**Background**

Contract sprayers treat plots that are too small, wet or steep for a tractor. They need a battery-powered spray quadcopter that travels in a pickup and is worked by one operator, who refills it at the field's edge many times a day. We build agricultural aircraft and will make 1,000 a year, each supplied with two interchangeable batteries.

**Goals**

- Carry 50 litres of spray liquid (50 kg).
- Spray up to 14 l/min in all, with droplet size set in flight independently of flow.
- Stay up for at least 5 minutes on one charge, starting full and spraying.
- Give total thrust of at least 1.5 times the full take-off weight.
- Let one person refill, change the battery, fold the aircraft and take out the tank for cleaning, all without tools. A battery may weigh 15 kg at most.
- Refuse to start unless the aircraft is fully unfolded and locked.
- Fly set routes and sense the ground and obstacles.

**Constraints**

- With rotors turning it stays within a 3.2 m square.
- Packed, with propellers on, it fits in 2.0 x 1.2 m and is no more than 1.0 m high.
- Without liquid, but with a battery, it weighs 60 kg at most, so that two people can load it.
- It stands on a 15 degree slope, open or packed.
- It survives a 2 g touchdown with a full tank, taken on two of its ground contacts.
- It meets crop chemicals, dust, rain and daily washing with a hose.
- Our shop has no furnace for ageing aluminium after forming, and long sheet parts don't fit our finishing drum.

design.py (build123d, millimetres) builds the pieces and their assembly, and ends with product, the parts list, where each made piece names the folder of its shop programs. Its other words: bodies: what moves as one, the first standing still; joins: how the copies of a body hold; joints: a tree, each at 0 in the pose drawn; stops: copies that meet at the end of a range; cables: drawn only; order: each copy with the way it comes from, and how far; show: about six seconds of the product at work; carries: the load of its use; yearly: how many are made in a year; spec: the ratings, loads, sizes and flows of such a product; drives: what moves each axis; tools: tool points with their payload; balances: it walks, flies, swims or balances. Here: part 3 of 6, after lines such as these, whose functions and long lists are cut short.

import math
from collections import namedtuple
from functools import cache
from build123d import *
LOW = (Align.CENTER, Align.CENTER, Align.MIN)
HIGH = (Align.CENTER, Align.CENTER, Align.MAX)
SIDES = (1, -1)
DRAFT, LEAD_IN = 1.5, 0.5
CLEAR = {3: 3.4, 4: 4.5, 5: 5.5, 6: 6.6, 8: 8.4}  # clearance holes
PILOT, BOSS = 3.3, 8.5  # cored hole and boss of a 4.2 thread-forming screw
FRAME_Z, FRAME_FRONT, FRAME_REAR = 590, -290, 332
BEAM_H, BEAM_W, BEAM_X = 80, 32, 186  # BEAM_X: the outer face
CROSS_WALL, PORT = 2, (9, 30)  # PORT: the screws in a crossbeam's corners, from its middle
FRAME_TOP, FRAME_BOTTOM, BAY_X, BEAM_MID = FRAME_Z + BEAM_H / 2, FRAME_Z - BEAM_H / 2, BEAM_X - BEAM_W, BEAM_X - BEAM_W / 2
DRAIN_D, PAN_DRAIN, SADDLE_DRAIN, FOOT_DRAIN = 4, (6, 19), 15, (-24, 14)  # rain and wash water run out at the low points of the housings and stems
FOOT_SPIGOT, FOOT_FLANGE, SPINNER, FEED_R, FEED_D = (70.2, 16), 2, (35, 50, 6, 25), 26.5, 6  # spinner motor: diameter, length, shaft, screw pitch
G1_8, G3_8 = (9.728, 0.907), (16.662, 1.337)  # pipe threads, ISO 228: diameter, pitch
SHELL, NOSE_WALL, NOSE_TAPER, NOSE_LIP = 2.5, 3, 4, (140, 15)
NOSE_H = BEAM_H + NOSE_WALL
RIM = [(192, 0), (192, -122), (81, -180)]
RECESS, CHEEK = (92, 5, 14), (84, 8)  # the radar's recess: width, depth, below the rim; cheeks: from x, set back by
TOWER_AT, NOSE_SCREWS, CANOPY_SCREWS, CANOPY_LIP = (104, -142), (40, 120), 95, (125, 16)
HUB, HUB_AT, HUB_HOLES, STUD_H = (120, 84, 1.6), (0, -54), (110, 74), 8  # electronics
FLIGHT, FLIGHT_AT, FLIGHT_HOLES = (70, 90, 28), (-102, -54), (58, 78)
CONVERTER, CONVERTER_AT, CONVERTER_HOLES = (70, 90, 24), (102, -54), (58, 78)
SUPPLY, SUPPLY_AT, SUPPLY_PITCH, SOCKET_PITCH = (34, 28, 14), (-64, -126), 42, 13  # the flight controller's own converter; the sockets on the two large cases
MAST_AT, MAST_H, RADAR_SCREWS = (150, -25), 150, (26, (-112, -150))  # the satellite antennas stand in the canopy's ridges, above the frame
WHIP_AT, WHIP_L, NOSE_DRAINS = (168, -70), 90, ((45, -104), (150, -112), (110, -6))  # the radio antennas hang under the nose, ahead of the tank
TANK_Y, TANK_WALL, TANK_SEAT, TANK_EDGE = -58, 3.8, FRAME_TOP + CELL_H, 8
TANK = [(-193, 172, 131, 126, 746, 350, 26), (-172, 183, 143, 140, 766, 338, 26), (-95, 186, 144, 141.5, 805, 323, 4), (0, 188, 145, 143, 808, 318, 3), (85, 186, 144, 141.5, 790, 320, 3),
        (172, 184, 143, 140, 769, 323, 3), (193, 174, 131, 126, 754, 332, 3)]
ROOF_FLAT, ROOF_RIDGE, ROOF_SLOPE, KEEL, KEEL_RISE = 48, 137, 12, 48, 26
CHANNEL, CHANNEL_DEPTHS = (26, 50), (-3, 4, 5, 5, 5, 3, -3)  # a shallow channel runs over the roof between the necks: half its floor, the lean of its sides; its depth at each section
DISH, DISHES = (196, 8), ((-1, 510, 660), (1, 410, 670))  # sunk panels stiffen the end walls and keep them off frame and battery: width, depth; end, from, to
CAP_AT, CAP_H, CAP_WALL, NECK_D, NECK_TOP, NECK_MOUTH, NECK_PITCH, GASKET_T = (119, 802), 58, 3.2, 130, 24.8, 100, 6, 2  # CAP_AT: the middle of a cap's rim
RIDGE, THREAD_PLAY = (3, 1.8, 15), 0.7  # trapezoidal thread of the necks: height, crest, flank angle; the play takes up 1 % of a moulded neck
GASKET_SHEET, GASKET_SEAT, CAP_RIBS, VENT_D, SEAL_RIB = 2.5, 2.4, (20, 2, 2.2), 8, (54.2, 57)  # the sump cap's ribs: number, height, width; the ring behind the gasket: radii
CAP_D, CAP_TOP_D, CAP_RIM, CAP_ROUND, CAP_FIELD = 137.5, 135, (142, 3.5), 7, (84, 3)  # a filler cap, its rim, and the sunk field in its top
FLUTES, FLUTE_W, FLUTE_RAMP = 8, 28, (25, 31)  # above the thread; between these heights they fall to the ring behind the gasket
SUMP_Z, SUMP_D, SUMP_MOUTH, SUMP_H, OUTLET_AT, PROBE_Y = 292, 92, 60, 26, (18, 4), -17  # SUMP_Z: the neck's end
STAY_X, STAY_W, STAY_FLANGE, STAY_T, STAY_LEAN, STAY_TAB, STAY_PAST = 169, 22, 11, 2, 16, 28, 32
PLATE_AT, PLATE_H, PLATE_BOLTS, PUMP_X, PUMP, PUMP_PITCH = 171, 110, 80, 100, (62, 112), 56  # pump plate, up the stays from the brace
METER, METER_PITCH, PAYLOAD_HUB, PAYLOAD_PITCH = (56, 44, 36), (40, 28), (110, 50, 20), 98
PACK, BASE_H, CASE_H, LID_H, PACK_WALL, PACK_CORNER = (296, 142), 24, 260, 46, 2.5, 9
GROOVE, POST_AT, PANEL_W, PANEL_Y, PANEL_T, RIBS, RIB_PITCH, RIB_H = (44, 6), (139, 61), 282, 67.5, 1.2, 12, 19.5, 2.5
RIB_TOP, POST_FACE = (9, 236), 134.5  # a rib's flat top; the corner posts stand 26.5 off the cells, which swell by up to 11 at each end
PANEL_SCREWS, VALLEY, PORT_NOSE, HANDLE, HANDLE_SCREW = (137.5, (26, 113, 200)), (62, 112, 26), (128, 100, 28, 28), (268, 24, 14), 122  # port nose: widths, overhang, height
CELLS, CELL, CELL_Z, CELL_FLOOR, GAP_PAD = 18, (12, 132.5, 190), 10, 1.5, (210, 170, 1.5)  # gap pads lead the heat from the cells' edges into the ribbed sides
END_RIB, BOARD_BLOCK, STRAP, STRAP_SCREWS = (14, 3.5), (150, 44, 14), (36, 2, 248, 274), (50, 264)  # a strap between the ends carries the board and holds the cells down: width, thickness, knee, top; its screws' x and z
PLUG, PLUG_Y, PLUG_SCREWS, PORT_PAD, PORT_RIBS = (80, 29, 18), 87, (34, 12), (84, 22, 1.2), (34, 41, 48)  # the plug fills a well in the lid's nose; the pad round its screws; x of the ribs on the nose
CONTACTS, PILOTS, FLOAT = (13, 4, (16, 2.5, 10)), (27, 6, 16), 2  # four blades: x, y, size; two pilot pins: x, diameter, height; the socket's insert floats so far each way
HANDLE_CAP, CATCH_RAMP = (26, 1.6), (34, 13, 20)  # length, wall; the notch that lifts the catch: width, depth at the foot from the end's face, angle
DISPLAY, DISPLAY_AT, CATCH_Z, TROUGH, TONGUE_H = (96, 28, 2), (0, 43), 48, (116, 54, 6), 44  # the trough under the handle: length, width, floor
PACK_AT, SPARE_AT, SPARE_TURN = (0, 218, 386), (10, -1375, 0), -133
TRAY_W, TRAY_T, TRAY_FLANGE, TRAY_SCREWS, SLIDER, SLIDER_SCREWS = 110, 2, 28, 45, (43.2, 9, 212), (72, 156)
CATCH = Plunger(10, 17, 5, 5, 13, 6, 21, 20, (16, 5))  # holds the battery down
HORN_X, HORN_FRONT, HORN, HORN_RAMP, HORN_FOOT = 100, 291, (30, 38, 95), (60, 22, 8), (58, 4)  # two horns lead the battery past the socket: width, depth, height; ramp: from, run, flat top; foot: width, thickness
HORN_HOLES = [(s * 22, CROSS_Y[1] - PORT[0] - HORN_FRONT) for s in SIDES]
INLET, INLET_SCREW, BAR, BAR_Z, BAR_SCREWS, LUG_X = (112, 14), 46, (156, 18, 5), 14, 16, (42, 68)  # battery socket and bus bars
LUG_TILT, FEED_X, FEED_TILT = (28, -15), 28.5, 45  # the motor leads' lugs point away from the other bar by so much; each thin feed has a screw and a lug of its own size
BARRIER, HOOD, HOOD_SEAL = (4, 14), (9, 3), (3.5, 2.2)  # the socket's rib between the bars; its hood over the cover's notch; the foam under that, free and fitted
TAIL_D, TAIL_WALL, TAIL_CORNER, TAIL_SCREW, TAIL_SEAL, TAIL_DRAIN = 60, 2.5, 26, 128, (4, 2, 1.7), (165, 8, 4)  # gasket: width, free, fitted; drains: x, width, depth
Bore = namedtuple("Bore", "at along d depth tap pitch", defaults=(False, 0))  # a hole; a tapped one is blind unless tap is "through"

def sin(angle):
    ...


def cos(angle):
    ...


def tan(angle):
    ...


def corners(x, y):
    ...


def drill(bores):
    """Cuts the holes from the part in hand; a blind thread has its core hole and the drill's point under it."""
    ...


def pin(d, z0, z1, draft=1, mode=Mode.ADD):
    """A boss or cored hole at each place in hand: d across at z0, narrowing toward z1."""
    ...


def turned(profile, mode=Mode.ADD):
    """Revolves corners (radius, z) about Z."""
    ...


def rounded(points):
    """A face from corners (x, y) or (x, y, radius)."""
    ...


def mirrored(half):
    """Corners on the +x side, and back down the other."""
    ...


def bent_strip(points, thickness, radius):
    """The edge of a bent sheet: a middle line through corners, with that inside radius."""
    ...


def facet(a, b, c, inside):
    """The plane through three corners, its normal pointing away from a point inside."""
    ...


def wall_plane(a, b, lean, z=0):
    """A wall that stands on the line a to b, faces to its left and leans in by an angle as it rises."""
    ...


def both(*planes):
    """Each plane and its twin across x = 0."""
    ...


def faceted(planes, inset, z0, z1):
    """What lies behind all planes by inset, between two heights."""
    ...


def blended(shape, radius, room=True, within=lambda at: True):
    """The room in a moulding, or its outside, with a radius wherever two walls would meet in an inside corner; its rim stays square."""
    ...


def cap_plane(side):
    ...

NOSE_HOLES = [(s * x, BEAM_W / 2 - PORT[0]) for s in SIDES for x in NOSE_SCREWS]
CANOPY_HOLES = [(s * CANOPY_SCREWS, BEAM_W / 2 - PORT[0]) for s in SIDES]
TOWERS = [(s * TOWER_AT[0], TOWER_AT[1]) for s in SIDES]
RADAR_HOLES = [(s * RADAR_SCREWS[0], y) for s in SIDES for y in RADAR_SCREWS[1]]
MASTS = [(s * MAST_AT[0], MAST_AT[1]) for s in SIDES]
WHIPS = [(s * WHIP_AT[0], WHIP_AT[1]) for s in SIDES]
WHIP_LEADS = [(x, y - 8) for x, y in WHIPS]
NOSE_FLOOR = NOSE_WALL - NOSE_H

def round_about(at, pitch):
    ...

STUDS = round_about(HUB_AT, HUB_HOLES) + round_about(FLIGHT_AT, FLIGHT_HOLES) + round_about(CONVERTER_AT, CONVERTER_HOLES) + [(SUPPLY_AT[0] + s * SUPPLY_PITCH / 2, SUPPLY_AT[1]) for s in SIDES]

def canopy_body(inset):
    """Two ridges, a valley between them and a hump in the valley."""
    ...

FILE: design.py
def make_canopy(skin=False):
    with BuildPart() as canopy:
        add(canopy_body(0))
        with BuildSketch():
            add(rounded(mirrored([(CANOPY_LIP[0], -1), (CANOPY_LIP[0] - 8, CANOPY_LIP[1], 4)])))
        extrude(amount=SHELL, taper=3)  # the lip on the crossbeam
        add(blended(canopy.part, SHELL / 2, room=False), mode=Mode.REPLACE)
        if skin:
            return canopy.part
        with BuildPart(mode=Mode.PRIVATE) as room:
            add(blended(canopy_body(SHELL), SHELL / 2))
            with Locations(*TOWERS):
                pin(BOSS + 1.2, 50, 0, 0.7, Mode.SUBTRACT)
        add(room.part, mode=Mode.SUBTRACT)
        with Locations(*TOWERS):
            pin(PILOT + 0.1, 0, 24, 0.6, Mode.SUBTRACT)
        with Locations(*CANOPY_HOLES):
            pin(CLEAR[4] + 0.1, 0, SHELL, mode=Mode.SUBTRACT)
    return canopy.part


def nose_wall(a, b):
    return wall_plane(a, b, -NOSE_TAPER).offset(-1)


def nose_body(inset):
    """A raised middle panel between two cheeks, all leaning in toward the floor."""
    back, corner, front = RIM
    side, slant, ahead = nose_wall(back, corner), nose_wall(corner, front), nose_wall(front, (0, front[1]))
    cheeks = both(side, slant.offset(-CHEEK[1] / 4), ahead.offset(-CHEEK[1]))
    panel = both(wall_plane((CHEEK[0] + 22, front[1] + 40), (CHEEK[0] - 2, front[1]), -DRAFT).offset(-1), slant) + [ahead]
    with BuildPart() as body:
        for planes in (cheeks, panel):
            add(faceted(planes, inset, inset - NOSE_H, 0))
        split(bisect_by=wall_plane((0, inset * 2), (1, inset * 2), -0.6), keep=Keep.BOTTOM)
        for z, wider, deeper in ((inset - RECESS[2], 0, 3), (-NOSE_H, 4, 8)):
            with BuildSketch(Plane.XY.offset(z)):
                with Locations((0, front[1])):
                    Rectangle(RECESS[0] + 2 * inset + wider, 2 * (RECESS[1] + inset + deeper))
        loft(mode=Mode.SUBTRACT)
    return body.part


def make_nose_housing(skin=False):
    with BuildPart() as nose:
        add(nose_body(0))
        with BuildSketch(Plane.XY.offset(NOSE_FLOOR)):
            add(rounded(mirrored([(NOSE_LIP[0], -4), (NOSE_LIP[0] - 6, NOSE_LIP[1], 4)])))
        extrude(amount=-NOSE_WALL, taper=3)  # the lip under the crossbeam
        with Locations(*TOWERS):
            pin(BOSS + 4, -NOSE_H, -NOSE_WALL, 0.9, Mode.SUBTRACT)
        add(blended(nose.part, NOSE_WALL / 3, room=False, within=lambda at: at.Y < RIM[1][1]), mode=Mode.REPLACE)
        if skin:
            return nose.part
        with BuildPart(mode=Mode.PRIVATE) as room:
            add(blended(nose_body(NOSE_WALL), NOSE_WALL / 2, within=lambda at: at.Y < 0))
            with Locations(*TOWERS):
                pin(BOSS + 9, NOSE_FLOOR, 0, 0.9, Mode.SUBTRACT)
            with Locations(*STUDS):
                pin(7, NOSE_FLOOR, NOSE_FLOOR + STUD_H, 2, Mode.SUBTRACT)
        add(room.part, mode=Mode.SUBTRACT)
        with Locations(*STUDS):
            pin(2.35, NOSE_FLOOR + STUD_H, NOSE_FLOOR - 1, 0.5, Mode.SUBTRACT)
        for places, d in ((NOSE_HOLES, CLEAR[5]), (RADAR_HOLES + MASTS + WHIPS, CLEAR[4]), (WHIP_LEADS + mirrored(list(NOSE_DRAINS)), DRAIN_D), ([(0, sum(RADAR_SCREWS[1]) / 2)], 12)):
            with Locations(*places):
                pin(d + 0.15, NOSE_FLOOR, -NOSE_H, mode=Mode.SUBTRACT)
        with Locations(*TOWERS):
            pin(CLEAR[4] + 0.15, 0, -NOSE_WALL, mode=Mode.SUBTRACT)
    return nose.part


RADAR_FACE, EYE_AT, EYE_R = RIM[2][1] - 2, (0, -150, -128), 31


def make_radar_module():
    """A flat obstacle radar in the nose's recess, with the camera's ball under it."""
    half, back = RECESS[0] / 2 - 2, RIM[2][1] + RECESS[1] + 2
    with BuildPart() as module:
        with BuildSketch(Plane.XZ.offset(-RADAR_FACE)):
            add(rounded(mirrored([(40, -110, 3), (52, -NOSE_H - 1), (half, -NOSE_H - 1), (half, -RECESS[2] - 6, 3)])))
        extrude(amount=RADAR_FACE - back)
        with BuildSketch(Plane.XZ.offset(-RADAR_FACE)):
            add(rounded(mirrored([(40, -110, 3), (52, -NOSE_H)])))
        extrude(amount=RADAR_FACE - RADAR_SCREWS[1][0] - 10)
        with Locations(EYE_AT):
            Sphere(EYE_R)
            with Locations(Rot(100, 0, 0) * Pos(0, 0, EYE_R - 3)):
                Cylinder(12, 10)
        split(bisect_by=Plane.XY.offset(EYE_AT[2] - 18), keep=Keep.TOP)
        drill([Bore((x, y, -NOSE_H), (0, 0, -1), 4, 9) for x, y in RADAR_HOLES])
    return module.part


def make_radar_dome():
    """The terrain radar's pale dome, which looks down."""
    with BuildPart() as dome:
        with Locations((*EYE_AT[:2], EYE_AT[2] - 18)):
            Cylinder(27, 17, align=HIGH)
        fillet(dome.edges().group_by(Axis.Z)[0], 12)
    return dome.part


def finned_box(size, holes, hole_d, rows):
    """A sealed case on a flange with a screw hole in each corner."""
    with BuildPart() as box:
        with BuildSketch():
            RectangleRounded(*size[:2], 5)
            with Locations(*corners(holes[0] / 2, holes[1] / 2)):
                Circle(hole_d / 2, mode=Mode.SUBTRACT)
        extrude(amount=2)
        with BuildSketch():
            RectangleRounded(size[0], holes[1] - 10, 4)
        extrude(amount=size[2])
        with Locations((0, 2 + 7 * rows, size[2])):
            with GridLocations(7, 1, 8, 1):
                Box(3.5, holes[1] - 14 - 14 * rows, 12, mode=Mode.SUBTRACT)
        with Locations((0, 5 + 7 * rows - holes[1] / 2, size[2])):
            with GridLocations(SOCKET_PITCH, 14, 5, rows):
                Cylinder(5, 6, align=LOW)  # sealed sockets
    return box.part


def make_flight_controller():
    return finned_box(FLIGHT, FLIGHT_HOLES, 3.2, 2)


def make_power_converter():
    return finned_box(CONVERTER, CONVERTER_HOLES, 3.2, 1)


def make_controller_supply():
    with BuildPart() as supply:
        with BuildSketch():
            RectangleRounded(SUPPLY_PITCH + 8, 12, 4)
            with Locations(*[(s * SUPPLY_PITCH / 2, 0) for s in SIDES]):
                Circle(1.6, mode=Mode.SUBTRACT)
        extrude(amount=2)
        with BuildSketch():
            RectangleRounded(*SUPPLY[:2], 3)
        extrude(amount=SUPPLY[2])
    return supply.part


def make_antenna():
    with BuildPart() as antenna:
        turned([(0, 0), (9, 0), (9, 12), (5, 14), (5, MAST_H - 14), (19, MAST_H - 12), (19, MAST_H - 3), (16, MAST_H), (0, MAST_H)])
        drill([Bore((0, 0, 0), (0, 0, 1), 4, 9)])
    return antenna.part


def make_radio_antenna():
    with BuildPart() as antenna:
        turned([(0, 0), (11, 0), (11, 6), (5, 14), (4, WHIP_L - 2), (2, WHIP_L), (0, WHIP_L)])
        drill([Bore((0, 0, 0), (0, 0, 1), 4, 9)])
    return antenna.part


def make_hub_board():
    with BuildPart() as board:
        with BuildSketch():
            Rectangle(*HUB[:2])
            with Locations(*corners(HUB_HOLES[0] / 2, HUB_HOLES[1] / 2)):
                Circle(1.6, mode=Mode.SUBTRACT)
        extrude(amount=HUB[2])
    return board.part

def tail_body(inset):
    """Drawn with Z pointing aft; its screws sit in notches."""
    with BuildPart() as body:
        with BuildSketch():
            RectangleRounded(2 * (BEAM_X - inset), BEAM_H - 2 * inset, 5 - inset)
        extrude(amount=TAIL_D - inset, taper=DRAFT)
        for plane in both(Plane((BEAM_X, 0, TAIL_D - TAIL_CORNER), z_dir=(1, 0, 1))):
            split(bisect_by=plane.offset(-inset), keep=Keep.BOTTOM)
        with BuildSketch(Plane.XY.offset(TAIL_D)):
            with Locations(*corners(TAIL_SCREW, PORT[1] + 8)):
                SlotCenterToCenter(16, 13 + 2 * inset, rotation=90)
        extrude(amount=-TAIL_D + (0 if inset else TAIL_WALL), taper=DRAFT, mode=Mode.SUBTRACT)
    return body.part


def tail_notches():
    """Round the battery socket, and two drains at the beams' ends."""
    with BuildPart() as notches:
        with BuildSketch(Plane.XZ.offset(BEAM_H / 2)):
            Trapezoid(INLET[0] + 3, INLET[1] + 0.5 - TAIL_SEAL[2], 86, align=(Align.CENTER, Align.MIN))
        with BuildSketch(Plane.XZ.offset(-BEAM_H / 2)):
            with Locations((TAIL_DRAIN[0], 0), (-TAIL_DRAIN[0], 0)):
                Trapezoid(*TAIL_DRAIN[1:], 80, align=(Align.CENTER, Align.MIN))
        extrude(amount=2 * TAIL_WALL, both=True)
    return notches.part


def make_tail_cover(skin=False):
    with BuildPart() as cover:
        add(tail_body(0))
        if skin:
            return cover.part
        add([blended(tail_body(TAIL_WALL), TAIL_WALL / 2), tail_notches()], mode=Mode.SUBTRACT)
        with Locations(*corners(TAIL_SCREW, PORT[1])):
            pin(CLEAR[4] + 0.1, 0, TAIL_WALL, mode=Mode.SUBTRACT)
    return cover.part


def tail_gasket_outline():
    """Under the cover's rim and its four screws, from one side of the socket round to the other."""
    with BuildSketch() as gasket:
        RectangleRounded(2 * BEAM_X, BEAM_H, 5)
        with BuildSketch(mode=Mode.SUBTRACT):
            RectangleRounded(2 * (BEAM_X - TAIL_SEAL[0]), BEAM_H - 2 * TAIL_SEAL[0], 1)
            with Locations(*corners(TAIL_SCREW, PORT[1] + 8)):
                SlotCenterToCenter(16, 18, rotation=90, mode=Mode.SUBTRACT)
            with Locations((0, -BEAM_H / 2)):
                Rectangle(INLET[0], BEAM_H / 2)
        with Locations(*corners(TAIL_SCREW, PORT[1])):
            Circle(CLEAR[4] / 2, mode=Mode.SUBTRACT)
    return gasket.face()


def make_tail_gasket():
    with BuildPart() as gasket:
        extrude(tail_gasket_outline(), amount=TAIL_SEAL[1])
    return gasket.part


def hood_seal_outline():
    """Round the socket, over the notch in the cover."""
    x, y = INLET[0] / 2, INLET[1]
    return rounded(mirrored([(x, y), (x, -4), (x + HOOD[0], -4), (x + HOOD[0], y + HOOD[0])]))


def make_hood_seal():
    with BuildPart() as seal:
        extrude(hood_seal_outline(), amount=HOOD_SEAL[0])
    return seal.part


# ---------------------------------------------------------------- tank and spray gear

SUMP_TOP, SUMP_RIM = SUMP_H - CAP_WALL - GASKET_T, SUMP_D + 2 * CAP_WALL + 4.4


def tank_outline(row, inset, ledge):
    """Half a section of the tank, from the keel up to the roof: corners (x, z, radius)."""
    _, top, waist, belly, roof, floor, rise = row
    roof -= 0.15 * inset * (row == TANK[1])  # the wall keeps its thickness where the roof is steep
    slope = lambda x: roof - (x - ROOF_FLAT) * tan(ROOF_SLOPE) - inset
    eaves = slope(top) + inset * (1 - tan(45 - math.degrees(math.atan(tan(ROOF_SLOPE) + rise / (top - ROOF_RIDGE))) / 2))
    return [(KEEL, floor + inset, 60 - inset), (belly - inset, floor + KEEL_RISE + inset, 24 - inset), (waist - inset, TANK_SEAT - 130, 200), (waist - inset, TANK_SEAT + ledge, 6 + inset),
            (top - inset, TANK_SEAT + ledge, 10 - inset), (top - inset, eaves, 16 - inset), (ROOF_RIDGE - inset / 3, slope(ROOF_RIDGE) + rise, 24 - inset), (ROOF_FLAT, roof - inset, 60 - inset)]


Thread = namedtuple("Thread", "d start turns low high ceiling")  # heights above the cap's rim: the neck's ridge; the cap's threaded band and its ceiling
FILLER_THREAD, SUMP_THREAD = Thread(NECK_D, 7.5, 1.5, 2, 17, NECK_TOP + GASKET_T), Thread(SUMP_D, 7, 1.25, 2, 15, SUMP_TOP + GASKET_T)
RIDGE_STEP = RIDGE[1] + tan(RIDGE[2]) * (RIDGE[0] - THREAD_PLAY) + 0.03  # the cap's ridge bears under the neck's


def ridge(crest_r, way, z, turns):
    """A right-handed thread from height z up: its crest at a radius, its root toward the axis (way -1) or away from it."""
    half, depth = RIDGE[1] / 2, RIDGE[0] + 0.4
    root = half + depth * tan(RIDGE[2])
    section = [(crest_r, 0, z - half), (crest_r, 0, z + half), (crest_r + way * depth, 0, z + root), (crest_r + way * depth, 0, z - root)]
    return Solid.sweep(Face(Wire.make_polygon(section)), Wire([Edge.make_helix(NECK_PITCH, NECK_PITCH * turns, crest_r, (0, 0, z))]), is_frenet=True)


def cap_bore(thread, blank):
    """The room in a cap; its thread is chamfered at both ends. As moulded it is plain, and the lathe cuts thread and relief."""
    r, crest = thread.d / 2 + THREAD_PLAY, thread.d / 2 - RIDGE[0] + THREAD_PLAY
    seat, lead_in = thread.ceiling - GASKET_SEAT, [(r + 0.2, thread.low), (crest - 0.15, thread.low + RIDGE[0] + 0.35)]
    upper = lead_in if blank else [lead_in[0], (r, thread.low + 0.2), (r, seat)]
    with BuildPart() as room:
        turned([(0, 0), (r + 0.4, 0), *upper, (crest - 0.4, seat), (crest - 0.43, thread.ceiling), (0, thread.ceiling)])
        if not blank:
            with BuildPart(mode=Mode.PRIVATE) as band:
                turned([(r + 1, thread.low - 0.7), (crest - 0.5, thread.low + RIDGE[0] + 0.8), (crest - 0.5, thread.high - RIDGE[0] - 0.5), (r + 1, thread.high + 1)])
            add(ridge(crest, 1, thread.start - RIDGE_STEP - NECK_PITCH, 3.6) & band.part, mode=Mode.SUBTRACT)
    return room.part


def neck(thread, top, flare, depth, inset):
    """Adds a neck, from its cap's rim; its foot flares into the tank."""
    r, foot = thread.d / 2 - RIDGE[0] - inset, -1 - inset * tan(flare / 2)
    add(Solid.revolve(Plane.XZ * rounded([(0, top - inset), (r, top - inset, 4.5 - inset), (r, foot), (r + depth * tan(flare), foot - depth), (0, foot - depth)]), 360, Axis.Z))
    if not inset:
        add(ridge(thread.d / 2, -1, thread.start, thread.turns))


def tank_sections(inset):
    """The plane and the half outline of each section."""
    ends = [row in (TANK[0], TANK[-1]) for row in TANK]
    return [(Plane.XZ.offset(math.copysign(inset * end, row[0]) - row[0]), tank_outline(row, inset * (0.6 if end else 1), inset)) for row, end in zip(TANK, ends)]


def roof_channel(inset):
    half, lean = CHANNEL[0] + inset * tan(45 - CHANNEL[1] / 2), CHANNEL[1]
    with BuildPart() as channel:
        for (plane, outline), depth in zip(tank_sections(inset), CHANNEL_DEPTHS):
            floor, high = outline[-1][1] - depth, 2 * max(CHANNEL_DEPTHS)
            with BuildSketch(plane):
                add(rounded(mirrored([(half, floor, 6 + inset), (half + high * tan(lean), floor + high)])))
        loft(ruled=True)
    return channel.part


def tank_body(inset):
    """The tank with its three necks still shut, or the room in it."""
    with BuildPart() as body:
        for plane, outline in tank_sections(inset):
            with BuildSketch(plane):
                add(rounded(mirrored(outline)))
        loft(ruled=True)
        fillet(body.edges().group_by(Axis.Y)[0] + body.edges().group_by(Axis.Y)[-1], TANK_EDGE - inset)
        add(roof_channel(inset), mode=Mode.SUBTRACT)
        for end, low, high in DISHES:
            with BuildSketch(Plane((0, end * (TANK[-1][0] - inset), (low + high) / 2), (1, 0, 0), (0, -end, 0))):
                RectangleRounded(DISH[0] + 0.8 * inset, high - low + 0.8 * inset, 24 + 0.4 * inset)
            extrude(amount=DISH[1], taper=45, mode=Mode.SUBTRACT)
        for side in SIDES:
            with Locations(Pos(0, -TANK_Y, 0) * cap_plane(side).location):
                neck(FILLER_THREAD, NECK_TOP, 24, 28, inset)
        with Locations(Pos(0, 0, SUMP_Z + SUMP_TOP) * Rot(0, 180, 0)):
            neck(SUMP_THREAD, SUMP_TOP, 40, 20, inset)
    return body.part


def tank_mouths():
    """Each neck's end, facing out, and the hole that is cut in it."""
    necks = [Plane(cap_plane(s).offset(NECK_TOP).origin - Vector(0, TANK_Y, 0), z_dir=cap_plane(s).z_dir) for s in SIDES]
    return [(neck, NECK_MOUTH) for neck in necks] + [(Plane((0, 0, SUMP_Z), z_dir=(0, 0, -1)), SUMP_MOUTH)]


def make_tank():
    with BuildPart() as tank:
        add(tank_body(0))
        add(tank_body(TANK_WALL), mode=Mode.SUBTRACT)
        drill([Bore(end.origin, -end.z_dir, d, TANK_WALL + 1) for end, d in tank_mouths()])
    return tank.part


def screw_cap(rim, height):
    """The outside of a cap with its grip ribs, from the rim up."""
    r = rim / 2 - 2
    with BuildPart() as cap:
        turned([(0, 0), (r + 2, 0), (r + 1.9, 2.5), (r, 3), (r - (height - 5) * tan(1), height - 2), (r - 3, height), (0, height)])
        with BuildSketch():
            with PolarLocations(r - 0.3, CAP_RIBS[0], 180 / CAP_RIBS[0]):
                Rectangle(2 * CAP_RIBS[1], CAP_RIBS[2])
        extrude(amount=height - 4, taper=0.6)
    return cap.part


def flute(grow):
    """One flute of a filler cap, on its +X side, or the wall behind it."""
    half, floor, out = FLUTE_W / 2 + grow, SEAL_RIB[1] - grow, CAP_D / 2 + 1
    foot = [(out, FILLER_THREAD.ceiling), (floor, FILLER_THREAD.ceiling)] if grow else [(out, FLUTE_RAMP[0]), (floor + 0.4, FLUTE_RAMP[1])]
    with BuildPart() as cut:
        with BuildSketch(Plane.XZ):
            add(rounded([*foot, (floor, CAP_H), (out, CAP_H)]))
        extrude(amount=FLUTE_W, both=True)
        for s in SIDES:
            split(bisect_by=wall_plane((0, s * half), (s, s * half), -2, FLUTE_RAMP[0]), keep=Keep.BOTTOM)
    return cut.part


def make_filler_cap(skin=False, blank=False):
    """A tall cap with eight broad flutes above a plain band; the lobes between them are hollow."""
    low, high, field, sunk = FILLER_THREAD.ceiling, CAP_H - CAP_WALL, CAP_FIELD[0] / 2, CAP_FIELD[1]
    with BuildPart() as cap:
        with BuildSketch(Plane.XZ):
            add(rounded([(0, 0), (CAP_RIM[0] / 2, 0), (CAP_RIM[0] / 2 - 0.1, CAP_RIM[1], 1.5), (CAP_D / 2, CAP_RIM[1] + 1), (CAP_TOP_D / 2, CAP_H, CAP_ROUND), (field + sunk, CAP_H, 3), (field, CAP_H - sunk, 3), (0, CAP_H - sunk)]))
        revolve(axis=Axis.Z)
        with PolarLocations(0, FLUTES, 180 / FLUTES):
            add(flute(0), mode=Mode.SUBTRACT)
        if skin:
            return cap.part
        with BuildPart(mode=Mode.PRIVATE) as lobes:
            wall = NECK_D / 2 - RIDGE[0] + 0.2
            turned([(SEAL_RIB[1], low), (wall, low), (wall - 0.3, high - 1), (wall - 1.3, high), (SEAL_RIB[1] + 0.3, high)])
            with PolarLocations(0, FLUTES, 180 / FLUTES):
                add(flute(CAP_WALL), mode=Mode.SUBTRACT)
        add([cap_bore(FILLER_THREAD, blank), lobes.part], mode=Mode.SUBTRACT)
        turned([(0, low), (SEAL_RIB[0], low), (SEAL_RIB[0] - 0.3, high - 1.5), (SEAL_RIB[0] - 1.8, high), (field + sunk + 1.3, high), (field + 1.3, high - sunk), (0, high - sunk)], Mode.SUBTRACT)
        Cylinder(VENT_D / 2, CAP_H, align=LOW, mode=Mode.SUBTRACT)
    return cap.part


OUTLETS = [(s * OUTLET_AT[0], OUTLET_AT[1]) for s in SIDES]
SUMP_BOSS, PROBE_BOSS = 7, 13  # under the outlets, and under the level probe


def sump_bores():
    return [Bore((x, y, SUMP_H + SUMP_BOSS), (0, 0, -1), G3_8[0], SUMP_BOSS + CAP_WALL + 1, "through", G3_8[1]) for x, y in OUTLETS] + [Bore((0, PROBE_Y, SUMP_H + PROBE_BOSS), (0, 0, -1), 8, PROBE_BOSS + CAP_WALL + 1, "through")]


def make_sump_cap(skin=False, blank=False):
    with BuildPart() as cap:
        add(screw_cap(SUMP_RIM, SUMP_H))
        for bore in sump_bores():
            with Locations(bore.at[:2]):
                pin(bore.d + 7, SUMP_H, bore.at[2], 2)
        if not skin:
            add(cap_bore(SUMP_THREAD, blank), mode=Mode.SUBTRACT)
            for bore in sump_bores():
                with Locations(bore.at[:2]):
                    pin(bore.d - 1.8, 0, bore.at[2], mode=Mode.SUBTRACT)
            if not blank:
                drill(sump_bores())
    return cap.part


def flat_ring(outside, inside, thickness):
    with BuildPart() as ring:
        with BuildSketch():
            Circle(outside / 2)
            Circle(inside / 2, mode=Mode.SUBTRACT)
        extrude(amount=thickness)
    return ring.part


FILLER_SEAL, SUMP_SEAL = [(d - 2 * (RIDGE[0] - THREAD_PLAY) - 0.2, hole) for d, hole in ((NECK_D, NECK_MOUTH + 8), (SUMP_D, SUMP_MOUTH + 6))]  # 0.6 larger than their seats


def make_filler_gasket():
    return flat_ring(*FILLER_SEAL, GASKET_SHEET)


def make_sump_gasket():
    return flat_ring(*SUMP_SEAL, GASKET_SHEET)


def strainer(flange, collar, depth):
    """A mesh basket that hangs by its flange in a neck."""
    r = collar / 2
    with BuildPart() as basket:
        turned([(flange / 2 - 0.5, 0), (flange / 2 - 0.5, GASKET_T), (r - 1, GASKET_T), (r - 1, -4), (r - 7, 1 - depth), (0, 1 - depth), (0, -depth), (r - 6, -depth), (r, -4), (r, 0)])
        with Locations((0, 0, -0.6 * depth)):
            with PolarLocations(r - 4, 8):
                Box(12, r / 2, depth / 2, mode=Mode.SUBTRACT)  # the mesh windows
    return basket.part


def make_filler_strainer():
    return strainer(FILLER_SEAL[1], NECK_MOUTH - 1.5, 90)


def make_sump_strainer():
    return strainer(SUMP_SEAL[1], SUMP_MOUTH - 1.5, 60)


def make_vent_valve():
    with BuildPart() as valve:
        r = VENT_D / 2
        turned([(2, 1), (r + 2, 1), (r + 2, 0), (r, 0), (r, -CAP_WALL), (r + 0.6, -CAP_WALL), (r - 1, -10), (2, -10)])  # its barb holds it in the cap
    return valve.part


def make_level_sensor():
    with BuildPart() as sensor:
        turned([(0, 4), (7, 4), (7, 0), (4, 0), (4, -58), (0, -58)])
    return sensor.part


def barb(plane, d, length):
    """Adds a hose tail that stands on a plane."""
    tail = [(0, 0), (d / 2, 0)] + [p for k in (1, 2, 3) for p in ((d / 2, length * k / 4), (d / 2 + 0.5, length * k / 4))] + [(d / 2 - 0.2, length), (0, length)]
    add(plane.location * Solid.revolve(Face(Wire.make_polygon([(r, 0, z) for r, z in tail])), 360, Axis.Z))


ELBOW_Z, ELBOW_BARREL, ELBOW_L = 12, 34, 58


def make_hose_elbow():  # G3/8 thread, for 13 mm hose
    """A quick coupling, drawn coupled: its two valves shut when the thumb latch lets the hose's half go."""
    with BuildPart() as elbow:
        Cylinder(G3_8[0] / 2, 9, align=HIGH)
        Cylinder(10, ELBOW_Z + 9, align=LOW)
        with Locations(Plane((9, 0, ELBOW_Z), z_dir=(1, 0, 0))):
            Cylinder(11, ELBOW_BARREL - 9, align=LOW)
        with Locations((ELBOW_BARREL - 8, 0, ELBOW_Z + 9)):
            Box(12, 12, 4, align=LOW)  # the thumb latch
        barb(Plane((ELBOW_BARREL, 0, ELBOW_Z), z_dir=(1, 0, 0)), 13, ELBOW_L - ELBOW_BARREL)
        drill([Bore((0, 0, -9), (0, 0, 1), 10.5, ELBOW_Z + 15), Bore((0, 0, ELBOW_Z), (1, 0, 0), 10, ELBOW_L)])
    return elbow.part


def make_hose_barb():  # G1/8 thread, for 8 mm hose
    with BuildPart() as fitting:
        with BuildSketch():
            RegularPolygon(7, 6, major_radius=False)
        extrude(amount=5)
        Cylinder(G1_8[0] / 2, 7, align=HIGH)
        barb(Plane.XY.offset(5), 8, 22)
        Cylinder(FEED_D / 2, 60, mode=Mode.SUBTRACT)
    return fitting.part


PUMP_HEAD, PUMP_OUT = 30, 58


def make_pump_case():
    """Flange, motor and volute along Z; it draws at its end and delivers toward +X."""
    d, length = PUMP
    with BuildPart() as pump:
        with BuildSketch():
            RectangleRounded(PUMP_PITCH + 12, PUMP_PITCH + 12, 6)
        extrude(amount=8)
        turned([(0, 0), (d / 2 - 6, 0), (d / 2 - 6, length - PUMP_HEAD), (d / 2, length - PUMP_HEAD), (d / 2, length - 6), (d / 2 - 8, length), (0, length)])
        barb(Plane.XY.offset(length), 13, 24)
        barb(Plane((PUMP_OUT - 32, 0, length - PUMP_HEAD / 2), z_dir=(1, 0, 0)), 8, 32)
        turned([(0, 20), (4.03, 20), (4.03, length - 24), (23, length - 24), (23, length - 8), (5, length - 8), (5, length + 24), (0, length + 24)], Mode.SUBTRACT)
        drill([Bore((0, 0, length - PUMP_HEAD / 2), (1, 0, 0), 6, PUMP_OUT)] + [Bore((x, y, 0), (0, 0, 1), 4, 8) for x, y in corners(PUMP_PITCH / 2, PUMP_PITCH / 2)])
    return pump.part


def make_pump_impeller():
    z = PUMP[1] - 23.9
    with BuildPart() as impeller:
        turned([(0, 20.1), (4, 20.1), (4, z), (21, z), (21, z + 2), (0, z + 2)])
        with Locations((0, 0, z + 7)):
            with PolarLocations(13, 6):
                Box(15, 2, 12, rotation=(0, 0, 25))
    return impeller.part


METER_PORT = (15, 24)  # the two channels: from the middle, and the tails' length


def make_flow_meter():
    """Two channels: each takes the liquid in at its top, and gives it out at the front while its solenoid valve is open."""
    with BuildPart() as meter:
        Box(*METER, align=LOW)
        fillet(meter.edges().filter_by(Axis.Z), 5)
        for s in SIDES:
            with Locations(Plane((s * METER[0] / 2, 0, METER[2] / 2), z_dir=(s, 0, 0))):
                Cylinder(12, 28, align=LOW)  # the valve's coil
            barb(Plane((s * METER_PORT[0], 0, METER[2]), z_dir=(0, 0, 1)), 8, METER_PORT[1])
            barb(Plane((s * METER_PORT[0], -METER[1] / 2, METER[2] / 2), z_dir=(0, -1, 0)), 8, METER_PORT[1])
            drill([Bore((s * METER_PORT[0], 0, METER[2] / 2 - 3), (0, 0, 1), 6, METER[2] + 20), Bore((s * METER_PORT[0], 0, METER[2] / 2), (0, -1, 0), 5.8, METER[1] + 20)])
        drill([Bore((x, y, 0), (0, 0, 1), 4, 8) for x, y in corners(METER_PITCH[0] / 2, METER_PITCH[1] / 2)])
    return meter.part


def make_payload_hub():
    with BuildPart() as hub:
        Box(*PAYLOAD_HUB, align=LOW)
        fillet(hub.edges().filter_by(Axis.Z), 6)
        with Locations((0, 0, PAYLOAD_HUB[2])):
            with GridLocations(17, 22, 5, 2):
                Cylinder(5, 6, align=LOW)  # sealed sockets
        drill([Bore((s * PAYLOAD_PITCH / 2, 0, 0), (0, 0, 1), 4, 8) for s in SIDES])
    return hub.part


METER_Y, PAYLOAD_Y = 26, -24
PUMP_HOLES = [p for s in SIDES for p in round_about((s * PUMP_X, 0), (PUMP_PITCH, PUMP_PITCH))]
METER_HOLES, PAYLOAD_HOLES = round_about((0, METER_Y), METER_PITCH), [(s * PAYLOAD_PITCH / 2, PAYLOAD_Y) for s in SIDES]


def pump_plate_outline():
    with BuildSketch() as plate:
        RectangleRounded(2 * STAY_X + STAY_W, PLATE_H, 8)
        with Locations(*corners(STAY_X, PLATE_BOLTS / 2)):
            Circle(CLEAR[5] / 2, mode=Mode.SUBTRACT)
        with Locations(*PUMP_HOLES, *METER_HOLES, *PAYLOAD_HOLES):
            Circle(CLEAR[4] / 2, mode=Mode.SUBTRACT)
        with Locations((PUMP_X, 0), (-PUMP_X, 0)):
            Circle(20, mode=Mode.SUBTRACT)  # the pumps' leads
        with Locations((0, METER_Y)):
            Circle(8, mode=Mode.SUBTRACT)
    return plate.face()


def make_pump_plate():
    with BuildPart() as plate:
        extrude(pump_plate_outline(), amount=STAY_T)
    return plate.part


# ---------------------------------------------------------------- battery

POSTS = corners(*POST_AT)
PANEL_HOLES = [(s * PANEL_SCREWS[0], z) for s in SIDES for z in PANEL_SCREWS[1]]
LID_Z = BASE_H + CASE_H
END_INNER = PACK[0] / 2 - GROOVE[1] - PACK_WALL
RIB_X, CELL_TOP, FLOOR_L = END_INNER - END_RIB[1], CELL_Z + CELL[2], 240  # the floor is as long as the swollen stack


def end_section():
    """An end of the case: a guide groove between two corner posts, each with a rebate for a side; a rib behind the groove takes the holes."""
    x, y, g, t = PACK[0] / 2, PACK[1] / 2, GROOVE[0] / 2, PACK_WALL
    lap = PANEL_W / 2 + 0.3
    half = [(x - GROOVE[1], g, 1), (x, g + 1, 1), (x, y - PACK_CORNER / 2, 3), (x - PACK_CORNER / 2, y, 3), (lap, y, 0.5), (lap, PANEL_Y), (POST_FACE, PANEL_Y, 1),
            (POST_FACE, POST_AT[1] - 5, 3), (x - t, POST_AT[1] - 5, 1), (x - t, g + 1 + t, 1), (END_INNER, g + t, 1), (END_INNER, END_RIB[0] / 2, 1), (RIB_X, END_RIB[0] / 2, 1)]
    return half + [(p[0], -p[1], *p[2:]) for p in half[::-1]]


def end_bores():
    posts = [Bore((POST_AT[0], s * POST_AT[1], z), (0, 0, way), 4, 12, True) for s in SIDES for z, way in ((0, 1), (CASE_H, -1))]
    sides = [Bore((PANEL_SCREWS[0], s * PANEL_Y, z), (0, -s, 0), 3, 6, True) for s in SIDES for z in PANEL_SCREWS[1]]
    return posts + sides + [Bore((RIB_X, 0, STRAP_SCREWS[1] - BASE_H), (1, 0, 0), 4, END_RIB[1] + PACK_WALL + 1, "through")]


CATCH_POCKET = Bore((PACK[0] / 2 - GROOVE[1], 0, CATCH_Z - BASE_H), (-1, 0, 0), 6, 4.6)  # blind, with a flat floor


def make_battery_end():
    with BuildPart() as end:
        extrude(rounded(end_section()), amount=CASE_H)
        drill(end_bores() + [CATCH_POCKET])
    return end.part


RIB_XS, SIDE_HOLES = [(k - (RIBS - 1) / 2) * RIB_PITCH for k in range(RIBS)], [(-x, z - CASE_H / 2) for x, z in PANEL_HOLES]


def side_ribs(z):
    """The embossed ribs, standing on a face of the sheet."""
    with BuildPart() as ribs:
        with BuildSketch(Plane.XY.offset(z + RIB_H)):
            with Locations(*[(x, 0) for x in RIB_XS]):
                RectangleRounded(*RIB_TOP, 2)
        extrude(amount=-RIB_H, taper=-45)
    return ribs.part


def make_battery_side():
    """Drawn lying, with Y up the case."""
    with BuildPart() as side:
        with BuildSketch():
            Rectangle(PANEL_W, CASE_H)
            with Locations(*SIDE_HOLES):
                Circle(CLEAR[3] / 2, mode=Mode.SUBTRACT)
        extrude(amount=PANEL_T)
        add(side_ribs(PANEL_T))
        add(side_ribs(0), mode=Mode.SUBTRACT)
    return side.part


def pack_plan(inset, groove):
    x, y, g = PACK[0] / 2 - inset, PACK[1] / 2 - inset, GROOVE[0] / 2 + inset
    quarter = [(x - GROOVE[1], g), (x, g + 1), (x, y, PACK_CORNER - inset)] if groove else [(x, y, PACK_CORNER - inset)]
    return mirrored([(p[0], -p[1], *p[2:]) for p in quarter[::-1]] + quarter)


def base_body(inset):
    """The base is drawn rim down."""
    with BuildPart() as body:
        extrude(rounded(pack_plan(inset, True)), amount=BASE_H - inset, taper=3)
        for plane in both(Plane((PACK[0] / 2, 0, BASE_H - 8), z_dir=(1, 0, 1))):
            split(bisect_by=plane.offset(-inset), keep=Keep.BOTTOM)
        width, depth, angle = CATCH_RAMP
        for s in SIDES:
            with BuildSketch(Plane((s * (PACK[0] / 2 - depth), 0, BASE_H), (0, 1, 0), (s * cos(angle), 0, sin(angle))).offset(-inset)):
                RectangleRounded(width + 2 * inset, 4 * BASE_H, 1)
            extrude(amount=depth, taper=-10, mode=Mode.SUBTRACT)  # the battery's weight pushes the catch back on this ramp
    return body.part


def corner_wells(grow, z0, z1):
    """Takes from the part in hand the notch in each corner in which a screw's head lies."""
    with BuildSketch(Plane.XY.offset(z1)) as wells:
        for x, y in POSTS:
            with Locations((x + math.copysign(8, x), y + math.copysign(8, y))):
                RectangleRounded(2 * (13.5 + grow), 2 * (13.5 + grow), 5 + grow)
    extrude(wells.sketch, amount=z0 - z1, taper=1, mode=Mode.SUBTRACT)


def make_battery_base(skin=False):
    with BuildPart() as base:
        add(base_body(0))
        corner_wells(0, 4, BASE_H)
        if skin:
            return base.part
        with BuildPart(mode=Mode.PRIVATE) as room:
            add(base_body(PACK_WALL))
            corner_wells(PACK_WALL, 0, BASE_H)
            add(blended(room.part, PACK_WALL / 2), mode=Mode.REPLACE)
            with BuildSketch(Plane.XY.offset(BASE_H - PACK_WALL)):
                with GridLocations(1, 28, 1, 5):
                    Rectangle(FLOOR_L, 1.8)
            extrude(amount=PACK_WALL + CELL_FLOOR - CELL_Z, taper=1, mode=Mode.SUBTRACT)  # the cells' floor lies on these ribs
        add(room.part, mode=Mode.SUBTRACT)
        with Locations(*POSTS):
            pin(CLEAR[4] + 0.15, 0, 4, mode=Mode.SUBTRACT)
    return base.part


PLUG_FRONT = PACK[1] / 2 + PORT_NOSE[2] - PACK_WALL - 0.5
PORT_FACE = PACK[1] / 2 + PORT_NOSE[2] + PORT_PAD[2]
HANDLE_Z = LID_H - HANDLE[2] + 2


def lid_body(inset):
    """Two raised ends with a valley between them."""
    x, y = PACK[0] / 2, PACK[1] / 2
    with BuildPart() as body:
        extrude(rounded(pack_plan(inset, False)), amount=LID_H - inset, taper=2)
        for plane in both(Plane((x, 0, LID_H - 16), z_dir=(1, 0, 1))) + [Plane((0, s * y, LID_H - 12), z_dir=(0, s, 1)) for s in SIDES]:
            split(bisect_by=plane.offset(-inset), keep=Keep.BOTTOM)
        with BuildSketch(Plane.XZ):
            add(rounded(mirrored([(VALLEY[0] + inset / 3, VALLEY[2] - inset, 20 + inset), (2 * VALLEY[1] - VALLEY[0] + inset / 3, 2 * LID_H - VALLEY[2] - inset)])))
        extrude(amount=y, both=True, mode=Mode.SUBTRACT)
        with BuildSketch(Plane.XY.offset(LID_H + 2)):
            Rectangle(HANDLE[0] + 2 * (HANDLE_CAP[1] + 1.8 + inset), HANDLE[1] + 2 * (HANDLE_CAP[1] + 1.8 + inset))
        extrude(amount=-HANDLE[2] - inset, taper=2, mode=Mode.SUBTRACT)  # the handle's seats
        with BuildSketch(Plane.XY.offset(TROUGH[2] - inset)):
            RectangleRounded(TROUGH[0] + 2 * inset, TROUGH[1] + 2 * inset - 2, 12 + inset)
        extrude(amount=LID_H, taper=-2, mode=Mode.SUBTRACT)
    return body.part


def port_nose(inset):
    """The nose that holds the power port, or the room in it."""
    y = PACK[1] / 2
    with BuildPart() as nose:
        with BuildSketch():
            add(rounded(mirrored([(PORT_NOSE[0] / 2 - inset, y - 9), (PORT_NOSE[0] / 2 - inset, y), (PORT_NOSE[1] / 2 - inset, y + PORT_NOSE[2] - inset, 5 - inset)])))
        extrude(amount=PORT_NOSE[3] - inset, taper=1)
    return nose.part


def lid_bores():
    x, z = PLUG_SCREWS
    return [Bore((s * x, PORT_FACE, z), (0, -1, 0), CLEAR[4], PORT_FACE - PLUG_FRONT) for s in SIDES]


def make_battery_lid(skin=False, drilled=True):
    with BuildPart() as lid:
        add([blended(lid_body(0), 1, room=False), port_nose(0)])
        with BuildSketch():
            with Locations((0, PORT_FACE - 3)):
                RectangleRounded(PORT_PAD[0], 6, 1)
        extrude(amount=PORT_PAD[1], taper=0.6)
        with BuildSketch(Plane.XY.offset(PORT_NOSE[3])):
            with Locations(*[(s * x, PLUG_Y - 6) for s in SIDES for x in PORT_RIBS]):
                SlotOverall(20, 2.4, rotation=90)
        extrude(amount=1.5, taper=3)
        corner_wells(0, 4, LID_H)
        if skin:
            return lid.part
        with BuildPart(mode=Mode.PRIVATE) as room:
            add([lid_body(PACK_WALL), port_nose(PACK_WALL)])
            corner_wells(PACK_WALL, 0, LID_H)
            add(blended(room.part, 1), mode=Mode.REPLACE)
            x, y = PLUG[0] / 2 + 0.2, PACK[1] / 2
            with BuildSketch(Plane.XY.offset(PORT_NOSE[3])):
                for s in SIDES:
                    add(rounded([(s * a, b) for a, b in ((x - 0.3, y - PACK_WALL - 0.3), (PORT_NOSE[0], y - PACK_WALL - 0.3), (PORT_NOSE[0], y), (x + 2.2, y), (x + 2.2, 2 * y), (x - 0.3, 2 * y))]))
            extrude(amount=-PORT_NOSE[3], taper=0.6, mode=Mode.SUBTRACT)  # the rim runs on round the plug's well
        add(room.part, mode=Mode.SUBTRACT)
        with BuildSketch():
            with Locations(*[(s * (PACK[0] - PACK_WALL) / 2, 0) for s in SIDES]):
                Rectangle(PACK_WALL, GROOVE[0])
        extrude(amount=-TONGUE_H, taper=0.55)  # two tongues close the tops of the guide grooves
        with Locations(*POSTS):
            pin(CLEAR[4] + 0.15, 0, 4, mode=Mode.SUBTRACT)
        with Locations((HANDLE_SCREW, 0), (-HANDLE_SCREW, 0)):
            pin(CLEAR[6] + 0.1, HANDLE_Z - PACK_WALL, HANDLE_Z, mode=Mode.SUBTRACT)
        with Locations(DISPLAY_AT):
            pin(8, VALLEY[2] - PACK_WALL, VALLEY[2], mode=Mode.SUBTRACT)
        if drilled:
            drill(lid_bores())
    return lid.part


GROOVE_SEAL = (GROOVE[0] + 1, 10, 5)  # foam behind each tongue, squeezed to 3.5


def make_groove_seal():
    with BuildPart() as seal:
        Box(*GROOVE_SEAL, align=LOW)
    return seal.part


def handle_section():
    return mirrored([(HANDLE[1] / 2, 0, 2), (HANDLE[1] / 2, HANDLE[2], 5)]), mirrored([(HANDLE[1] / 2 - 2, 7, 1), (HANDLE[1] / 2 - 2, HANDLE[2] - 2, 2)])


def handle_bores():
    return [Bore((s * HANDLE_SCREW, 0, 0), (0, 0, 1), 6, 8, "through") for s in SIDES]


def make_battery_handle():
    outline, hollow = handle_section()
    with BuildPart() as handle:
        with BuildSketch(Plane.YZ):
            add(rounded(outline))
            add(rounded(hollow), mode=Mode.SUBTRACT)
        extrude(amount=HANDLE[0] / 2, both=True)
        drill(handle_bores())
    return handle.part


def make_handle_cap(skin=False):
    """A block over the handle's open end, from the middle of that end's lower edge."""
    length, wall = HANDLE_CAP
    with BuildPart() as cap:
        with BuildSketch():
            with Locations((wall + 0.3 - length / 2, 0)):
                Rectangle(length, HANDLE[1] + 2 * wall + 0.6)
        extrude(amount=HANDLE[2] + wall, taper=1)
        split(bisect_by=wall_plane((wall + 0.3 - length, 0), (wall + 0.3 - length, 1), 4), keep=Keep.BOTTOM)
        chamfer(cap.edges().group_by(Axis.Z)[-1], 0.8)
        if not skin:
            with BuildSketch():
                with Locations((0.3 - length, 0)):
                    Rectangle(2 * length, HANDLE[1] + 0.6)
            add(blended(extrude(amount=HANDLE[2], taper=1, mode=Mode.PRIVATE), wall / 2), mode=Mode.SUBTRACT)
    return cap.part


def make_battery_display():
    with BuildPart() as display:
        with BuildSketch():
            RectangleRounded(*DISPLAY[:2], 4)
        extrude(amount=DISPLAY[2])
        with Locations((-32, 0)):
            Cylinder(7, DISPLAY[2] + 1.5, align=LOW)  # power button
        with Locations((12, 0)):
            with GridLocations(14, 1, 4, 1):
                Box(6, 12, DISPLAY[2] + 0.6, align=LOW)  # charge lamps
    return display.part


TAB_H = 10
BOARD_Z = CELL_TOP + TAB_H


def make_cell():
    with BuildPart() as cell:
        Box(*CELL, align=LOW)
        with Locations(*[(0, s * CELL[1] / 4, CELL[2]) for s in SIDES]):
            Box(1, 36, TAB_H, align=LOW)
    return cell.part


FOAM, TOP_FOAM = (CELL[1], CELL[2], 36), (CELLS * CELL[0] - 10, 24, 14)  # drawn free: over the end cell's whole face, squeezed to 26.5 between it and the posts; to 10 under the board


def make_cell_pad():
    with BuildPart() as pad:
        Box(*FOAM, align=LOW)
    return pad.part


def make_top_pad():
    with BuildPart() as pad:
        Box(*TOP_FOAM, align=LOW)
    return pad.part


def make_gap_pad():
    with BuildPart() as pad:
        Box(*GAP_PAD, align=LOW)
    return pad.part


def cell_floor_outline():
    with BuildSketch() as outline:
        RectangleRounded(FLOOR_L + 2, CELL[1] + 1, 3)
    return outline.face()


def make_cell_floor():
    with BuildPart() as floor:
        extrude(cell_floor_outline(), amount=CELL_FLOOR)
    return floor.part


BLOCK_HOLES = [(s * STRAP_SCREWS[0], 0) for s in SIDES]


def make_management_board():
    with BuildPart() as board:
        Box(CELLS * CELL[0], CELL[1] - 16, 2, align=LOW)
        Box(*BOARD_BLOCK, align=LOW)  # it takes the heat of the switching transistors to the strap
        drill([Bore((x, y, BOARD_BLOCK[2]), (0, 0, -1), 4, 9) for x, y in BLOCK_HOLES])
    return board.part


def strap_line():
    """Its slanted legs prop the board against the two ends."""
    t, low = STRAP[1], BOARD_Z + BOARD_BLOCK[2] + STRAP[1] / 2
    half = [(BOARD_BLOCK[0] / 2 + 3, low), (RIB_X - t / 2, STRAP[2]), (RIB_X - t / 2, STRAP[3])]
    return [(-x, z) for x, z in half[::-1]] + half


def make_board_strap():
    with BuildPart() as strap:
        with BuildSketch(Plane.XZ):
            add(bent_strip(strap_line(), STRAP[1], STRAP[1]))
        extrude(amount=STRAP[0] / 2, both=True)
        drill([Bore((x, y, BOARD_Z), (0, 0, 1), CLEAR[4], 2 * BOARD_BLOCK[2]) for x, y in BLOCK_HOLES] + [Bore((-RIB_X, 0, STRAP_SCREWS[1]), (1, 0, 0), CLEAR[4], 2 * RIB_X)])
    return strap.part


def contacts(play):
    """Four blades, two for each pole, a block of signal pins and two pilot pins, which find the plug first; or the room for them."""
    (x, y, (width, thick, height)), (pilot_x, d, reach) = CONTACTS, PILOTS
    with BuildPart() as pins:
        for places, size in ((corners(x, y), (width, thick)), ([(0, 0)], (5, 12))):
            with Locations(*places):
                Box(size[0] + 2 * play, size[1] + 2 * play, height + 5 * play, align=LOW)
        if not play:
            chamfer(pins.edges().group_by(Axis.Z)[-1], 0.8)
        with Locations((pilot_x, 0), (-pilot_x, 0)):
            Cylinder(d / 2 + play, reach + 5 * play - 3.5 * (not play), align=LOW)
            if play:
                pin(d + 4, 0, 2, 45)
            else:
                pin(d, reach - 3.5, reach, 30)
    return pins.part


PLUG_TAPS = [Bore((s * PLUG_SCREWS[0], PLUG_FRONT - PLUG_Y, PLUG_SCREWS[1]), (0, -1, 0), 4, 7) for s in SIDES]


def make_battery_plug():
    with BuildPart() as plug:
        with Locations((0, PLUG_FRONT - PLUG_Y - PLUG[1] / 2)):
            Box(*PLUG, align=LOW)
        add(contacts(0.1), mode=Mode.SUBTRACT)
        drill(PLUG_TAPS)
    return plug.part


INLET_TOP, INLET_Y, INSERT = PACK_AT[2] + LID_Z - FRAME_Z - 0.5, PACK_AT[1] + PLUG_Y - FRAME_REAR, (68, 14, 20)  # the socket's face and the middle of its insert, from the crossbeam's back
SIGNAL_AT = (-34, INLET[1], PORT[1])  # where the data lead leaves the socket


def make_battery_socket():
    """From the middle of the rear crossbeam's back: a plate with the terminals and a rib between the poles, a hood, and a head with the insert's pocket."""
    front, low, hood = INLET_Y - INSERT[1] / 2 - FLOAT - 2, 4.4 - BEAM_H / 2, BEAM_H / 2 + HOOD_SEAL[1]
    with BuildPart() as socket:
        with BuildSketch(Plane.YZ):
            add(rounded([(0, low), (INLET[1], low), (INLET[1], INLET_TOP, 8), (front, INLET_TOP), (front, BEAM_H / 2), (0, BEAM_H / 2)]))
        extrude(amount=INLET[0] / 2, both=True)
        with Locations((0, INLET[1] - 4, 0)):
            Box(BAR[0] + 12, BARRIER[1] + 4, BARRIER[0], align=(Align.CENTER, Align.MIN, Align.CENTER))
        with Locations((0, -4, hood)):
            Box(INLET[0] + 2 * HOOD[0], INLET[1] + 4 + HOOD[0], HOOD[1], align=(Align.CENTER, Align.MIN, Align.MIN))
        with Locations((0, INLET_Y, INLET_TOP)):
            Box(INSERT[0] + 2 * FLOAT, INSERT[1] + 2 * FLOAT, INSERT[2], align=HIGH, mode=Mode.SUBTRACT)
        drill([Bore((x, INLET[1], z), (0, -1, 0), d, depth) for d, depth, at in ((CLEAR[5], INLET[1], (INLET_SCREW, PORT[1])), (9.5, 8, (INLET_SCREW, PORT[1])), (5, 10, (BAR_SCREWS, BAR_Z))) for x, z in corners(*at)])
        drill([Bore((x, INLET[1], s * BAR_Z), (0, -1, 0), 6, 4) for x in LUG_HOLES[::2] + FEED_HOLES for s in SIDES])  # room for the lug screws' tips
    return socket.part


def make_socket_insert():
    """It floats in the socket on braided leads and a rubber diaphragm, so that the guides carry the battery and the contacts don't."""
    with BuildPart() as insert:
        Box(*INSERT, align=HIGH)
        add(contacts(0))
    return insert.part

LUG_HOLES, FEED_HOLES = [s * x for s in SIDES for x in LUG_X], [0, FEED_X, -FEED_X]  # feeds: payload hub, 12 V converter, the flight controller's supply


def bar_bores():
    return [Bore((s * BAR_SCREWS, 0, BAR[2]), (0, 0, -1), CLEAR[5], BAR[2] + 1) for s in SIDES] + [Bore((x, 0, BAR[2]), (0, 0, -1), d, BAR[2] + 1, "through") for d, xs in ((5, LUG_HOLES), (4, FEED_HOLES)) for x in xs]


def make_bus_bar():
    with BuildPart() as bar:
        Box(*BAR, align=LOW)
        drill(bar_bores())
    return bar.part


TRAY_H = FRAME_TOP - PACK_AT[2]  # from the battery's foot to the top of the beams
CHEEK_X = BAY_X - TRAY_T / 2 - 0.3


def tray_line():
    half = [(CHEEK_X, -TRAY_T / 2), (CHEEK_X, TRAY_H + TRAY_T / 2), (BAY_X + TRAY_FLANGE, TRAY_H + TRAY_T / 2)]
    return [(-x, z) for x, z in half[::-1]] + half


TRAY_SLOTS, TRAY_DRAIN = [(60 * k, 0) for k in (-1, 0, 1)], (30, 12)
TRAY_HOLES = [(z, CLEAR[4]) for z in SLIDER_SCREWS] + [(CATCH_Z, 10.5)]
SLIDER_X = CHEEK_X - TRAY_T / 2


def make_battery_tray():
    with BuildPart() as tray:
        with BuildSketch(Plane.XZ):
            add(bent_strip(tray_line(), TRAY_T, TRAY_T))
        extrude(amount=TRAY_W / 2, both=True)
        with BuildSketch():
            with Locations(*TRAY_SLOTS):
                SlotOverall(*TRAY_DRAIN, rotation=90)
        extrude(amount=-TRAY_T, mode=Mode.SUBTRACT)
        drill([Bore((x, y, TRAY_H), (0, 0, 1), CLEAR[5], TRAY_T) for x, y in corners(BEAM_MID, TRAY_SCREWS)])
        drill([Bore((-BAY_X, 0, z), (1, 0, 0), d, 2 * BAY_X) for z, d in TRAY_HOLES])
    return tray.part


SLIDER_FROM = 26


def slider_bores():
    return [Bore((0, 0, z - SLIDER_FROM), (0, -1, 0), 2.7, SLIDER[1] + 1) for z in SLIDER_SCREWS]


def make_battery_slider():
    width, thick, length = SLIDER
    with BuildPart() as slider:
        with BuildSketch(Plane.XZ):
            add(slider_outline())
        extrude(amount=thick)
        drill(slider_bores())
    return slider.part


def slider_outline():
    """It narrows to lead the battery in; the hexagon keeps the catch's inner nut from turning."""
    with BuildSketch() as outline:
        add(rounded(mirrored([(SLIDER[0] / 2, 0, 3), (SLIDER[0] / 2, SLIDER[2] - 16), (SLIDER[0] / 2 - 6, SLIDER[2], 5)])))
        with Locations((0, CATCH_Z - SLIDER_FROM)):
            RegularPolygon(CATCH.nut[0] / 2 + 0.25, 6, major_radius=False, rotation=90, mode=Mode.SUBTRACT)
    return outline.face()


def horn_body(inset):
    """From the foot of its front face, which is upright to above the socket's pilots and then slopes aft."""
    (width, depth, height), (knee, run, flat), inside = HORN, HORN_RAMP, (0, HORN[1] / 2, 10)
    slope = lambda a, b: facet((0, *a), (1, *a), (0, *b), inside)
    walls = [slope((0, 0), (knee * tan(1), knee)), slope((knee * tan(1), knee), (run, height)), slope((depth, 0), (run + flat, height)), *both(wall_plane((width / 2, 1), (width / 2, 0), DRAFT))]
    with BuildPart() as body:
        add(faceted(walls, inset, 0, height - inset))
        fillet([edge for edge in body.edges() if edge.center().Z > 1], 3.2 - inset)
    return body.part


def make_battery_guide(skin=False):
    with BuildPart() as guide:
        with BuildSketch():
            with Locations((0, HORN[1] / 2 + 0.5)):
                RectangleRounded(HORN_FOOT[0], HORN[1] + 2, 4)
        extrude(amount=HORN_FOOT[1], taper=3)
        add(horn_body(0))
        if not skin:
            add(horn_body(SHELL), mode=Mode.SUBTRACT)
            with Locations(*HORN_HOLES):
                pin(CLEAR[5] + 0.15, 0, HORN_FOOT[1], mode=Mode.SUBTRACT)
    return guide.part


def plunger_body(size):
    with BuildPart() as body:
        Cylinder(size.d / 2, size.thread, align=HIGH)
        with BuildSketch():
            RegularPolygon(size.flats / 2, 6, major_radius=False)
        extrude(amount=size.hexagon)
        Cylinder(size.pin / 2 + 0.03, 4 * size.thread, mode=Mode.SUBTRACT)
    return body.part


def plunger_pin(size):
    tip, r, low, top = -size.thread - size.travel, size.pin / 2, size.hexagon, size.hexagon + size.height
    with BuildPart() as plunger:
        turned([(0, tip), (r - 0.4, tip), (r, tip + 0.4), (r, low), (size.flats / 2, low), (size.flats / 2, low + 0.3 * size.height), (size.knob / 2, low + 0.6 * size.height),
                (size.knob / 2, top - 4), (size.knob / 2 - 4.5, top), (0, top)])
    return plunger.part


def plunger_nut(size):
    with BuildPart() as nut:
        with BuildSketch():
            RegularPolygon(size.nut[0] / 2, 6, major_radius=False)
            Circle(size.d / 2, mode=Mode.SUBTRACT)
        extrude(amount=size.nut[1])
    return nut.part


# ---------------------------------------------------------------- standard parts

HEADS = {"ISO4762": {3: (5.5, 3), 4: (7, 4), 5: (8.5, 5), 6: (10, 6), 8: (13, 8)}, "ISO7380": {3: (5.7, 1.65), 4: (7.6, 2.2), 5: (9.5, 2.75), 6: (10.5, 3.3), 8: (14, 4.4)},
         "TAPPING": {2.9: (5.5, 2.4), 3.5: (6.6, 2.9), 4.2: (8, 3.5)}}


@cache
def screw(name):
    standard, size = name.split()
    d, length = map(float, size.lstrip("M").split("x"))
    across, high = HEADS[standard][d]
    r = across / 2
    head = {"ISO4762": [(d / 2, 0), (r, 0), (r, 0.9 * high), (r - 0.1 * high, high)], "ISO7380": [(d / 2, 0), (r, 0), (r, 0.15 * high), (0.8 * r, 0.6 * high), (0.45 * r, high)],
            "TAPPING": [(d / 2, 0), (r, 0), (r, 0.55 * high), (0.65 * r, high)]}[standard]
    tip = [(0.1 * d, -length), (d / 2, 0.8 * d - length)] if standard == "TAPPING" else [(0.38 * d, -length), (d / 2, 0.12 * d - length)]
    with BuildPart() as part:
        turned([(0, -length), *tip, *head, (0, high)])
        with BuildSketch(Plane.XY.offset(high)):
            RegularPolygon(d * (0.4 if standard == "ISO4762" else 0.3), 6, major_radius=False)
        extrude(amount=-0.55 * high, mode=Mode.SUBTRACT)
    return part.part


def make_lock_nut():  # ISO 7040 M5
    with BuildPart() as nut:
        with BuildSketch():
            RegularPolygon(4, 6, major_radius=False)
        extrude(amount=4.7)
        Cylinder(3.6, 6.2, align=LOW)
        Cylinder(2.5, 6.2, align=LOW, mode=Mode.SUBTRACT)
    return nut.part


def spring_clip(groove, outside, thickness, gap):
    with BuildPart() as clip:
        add(flat_ring(outside, groove, thickness))
        Box(outside, gap, thickness, align=(Align.MIN, Align.CENTER, Align.MIN), mode=Mode.SUBTRACT)
    return clip.part


EXTERNAL_CIRCLIP_T = 1  # ring thickness
EXTERNAL_CIRCLIP_LUG = 3.8  # height of the lugs, across the ring
EXTERNAL_CIRCLIP_B = 2.3  # ring's width opposite the gap
EXTERNAL_CIRCLIP_HOLE = 1.7  # plier holes
EXTERNAL_CIRCLIP_WIDE = 3.4  # width of a lug, along the ring
EXTERNAL_CIRCLIP_GROOVE = 16.2  # groove diameter
EXTERNAL_CIRCLIP_GAP = 3.3  # gap between the lugs, fitted
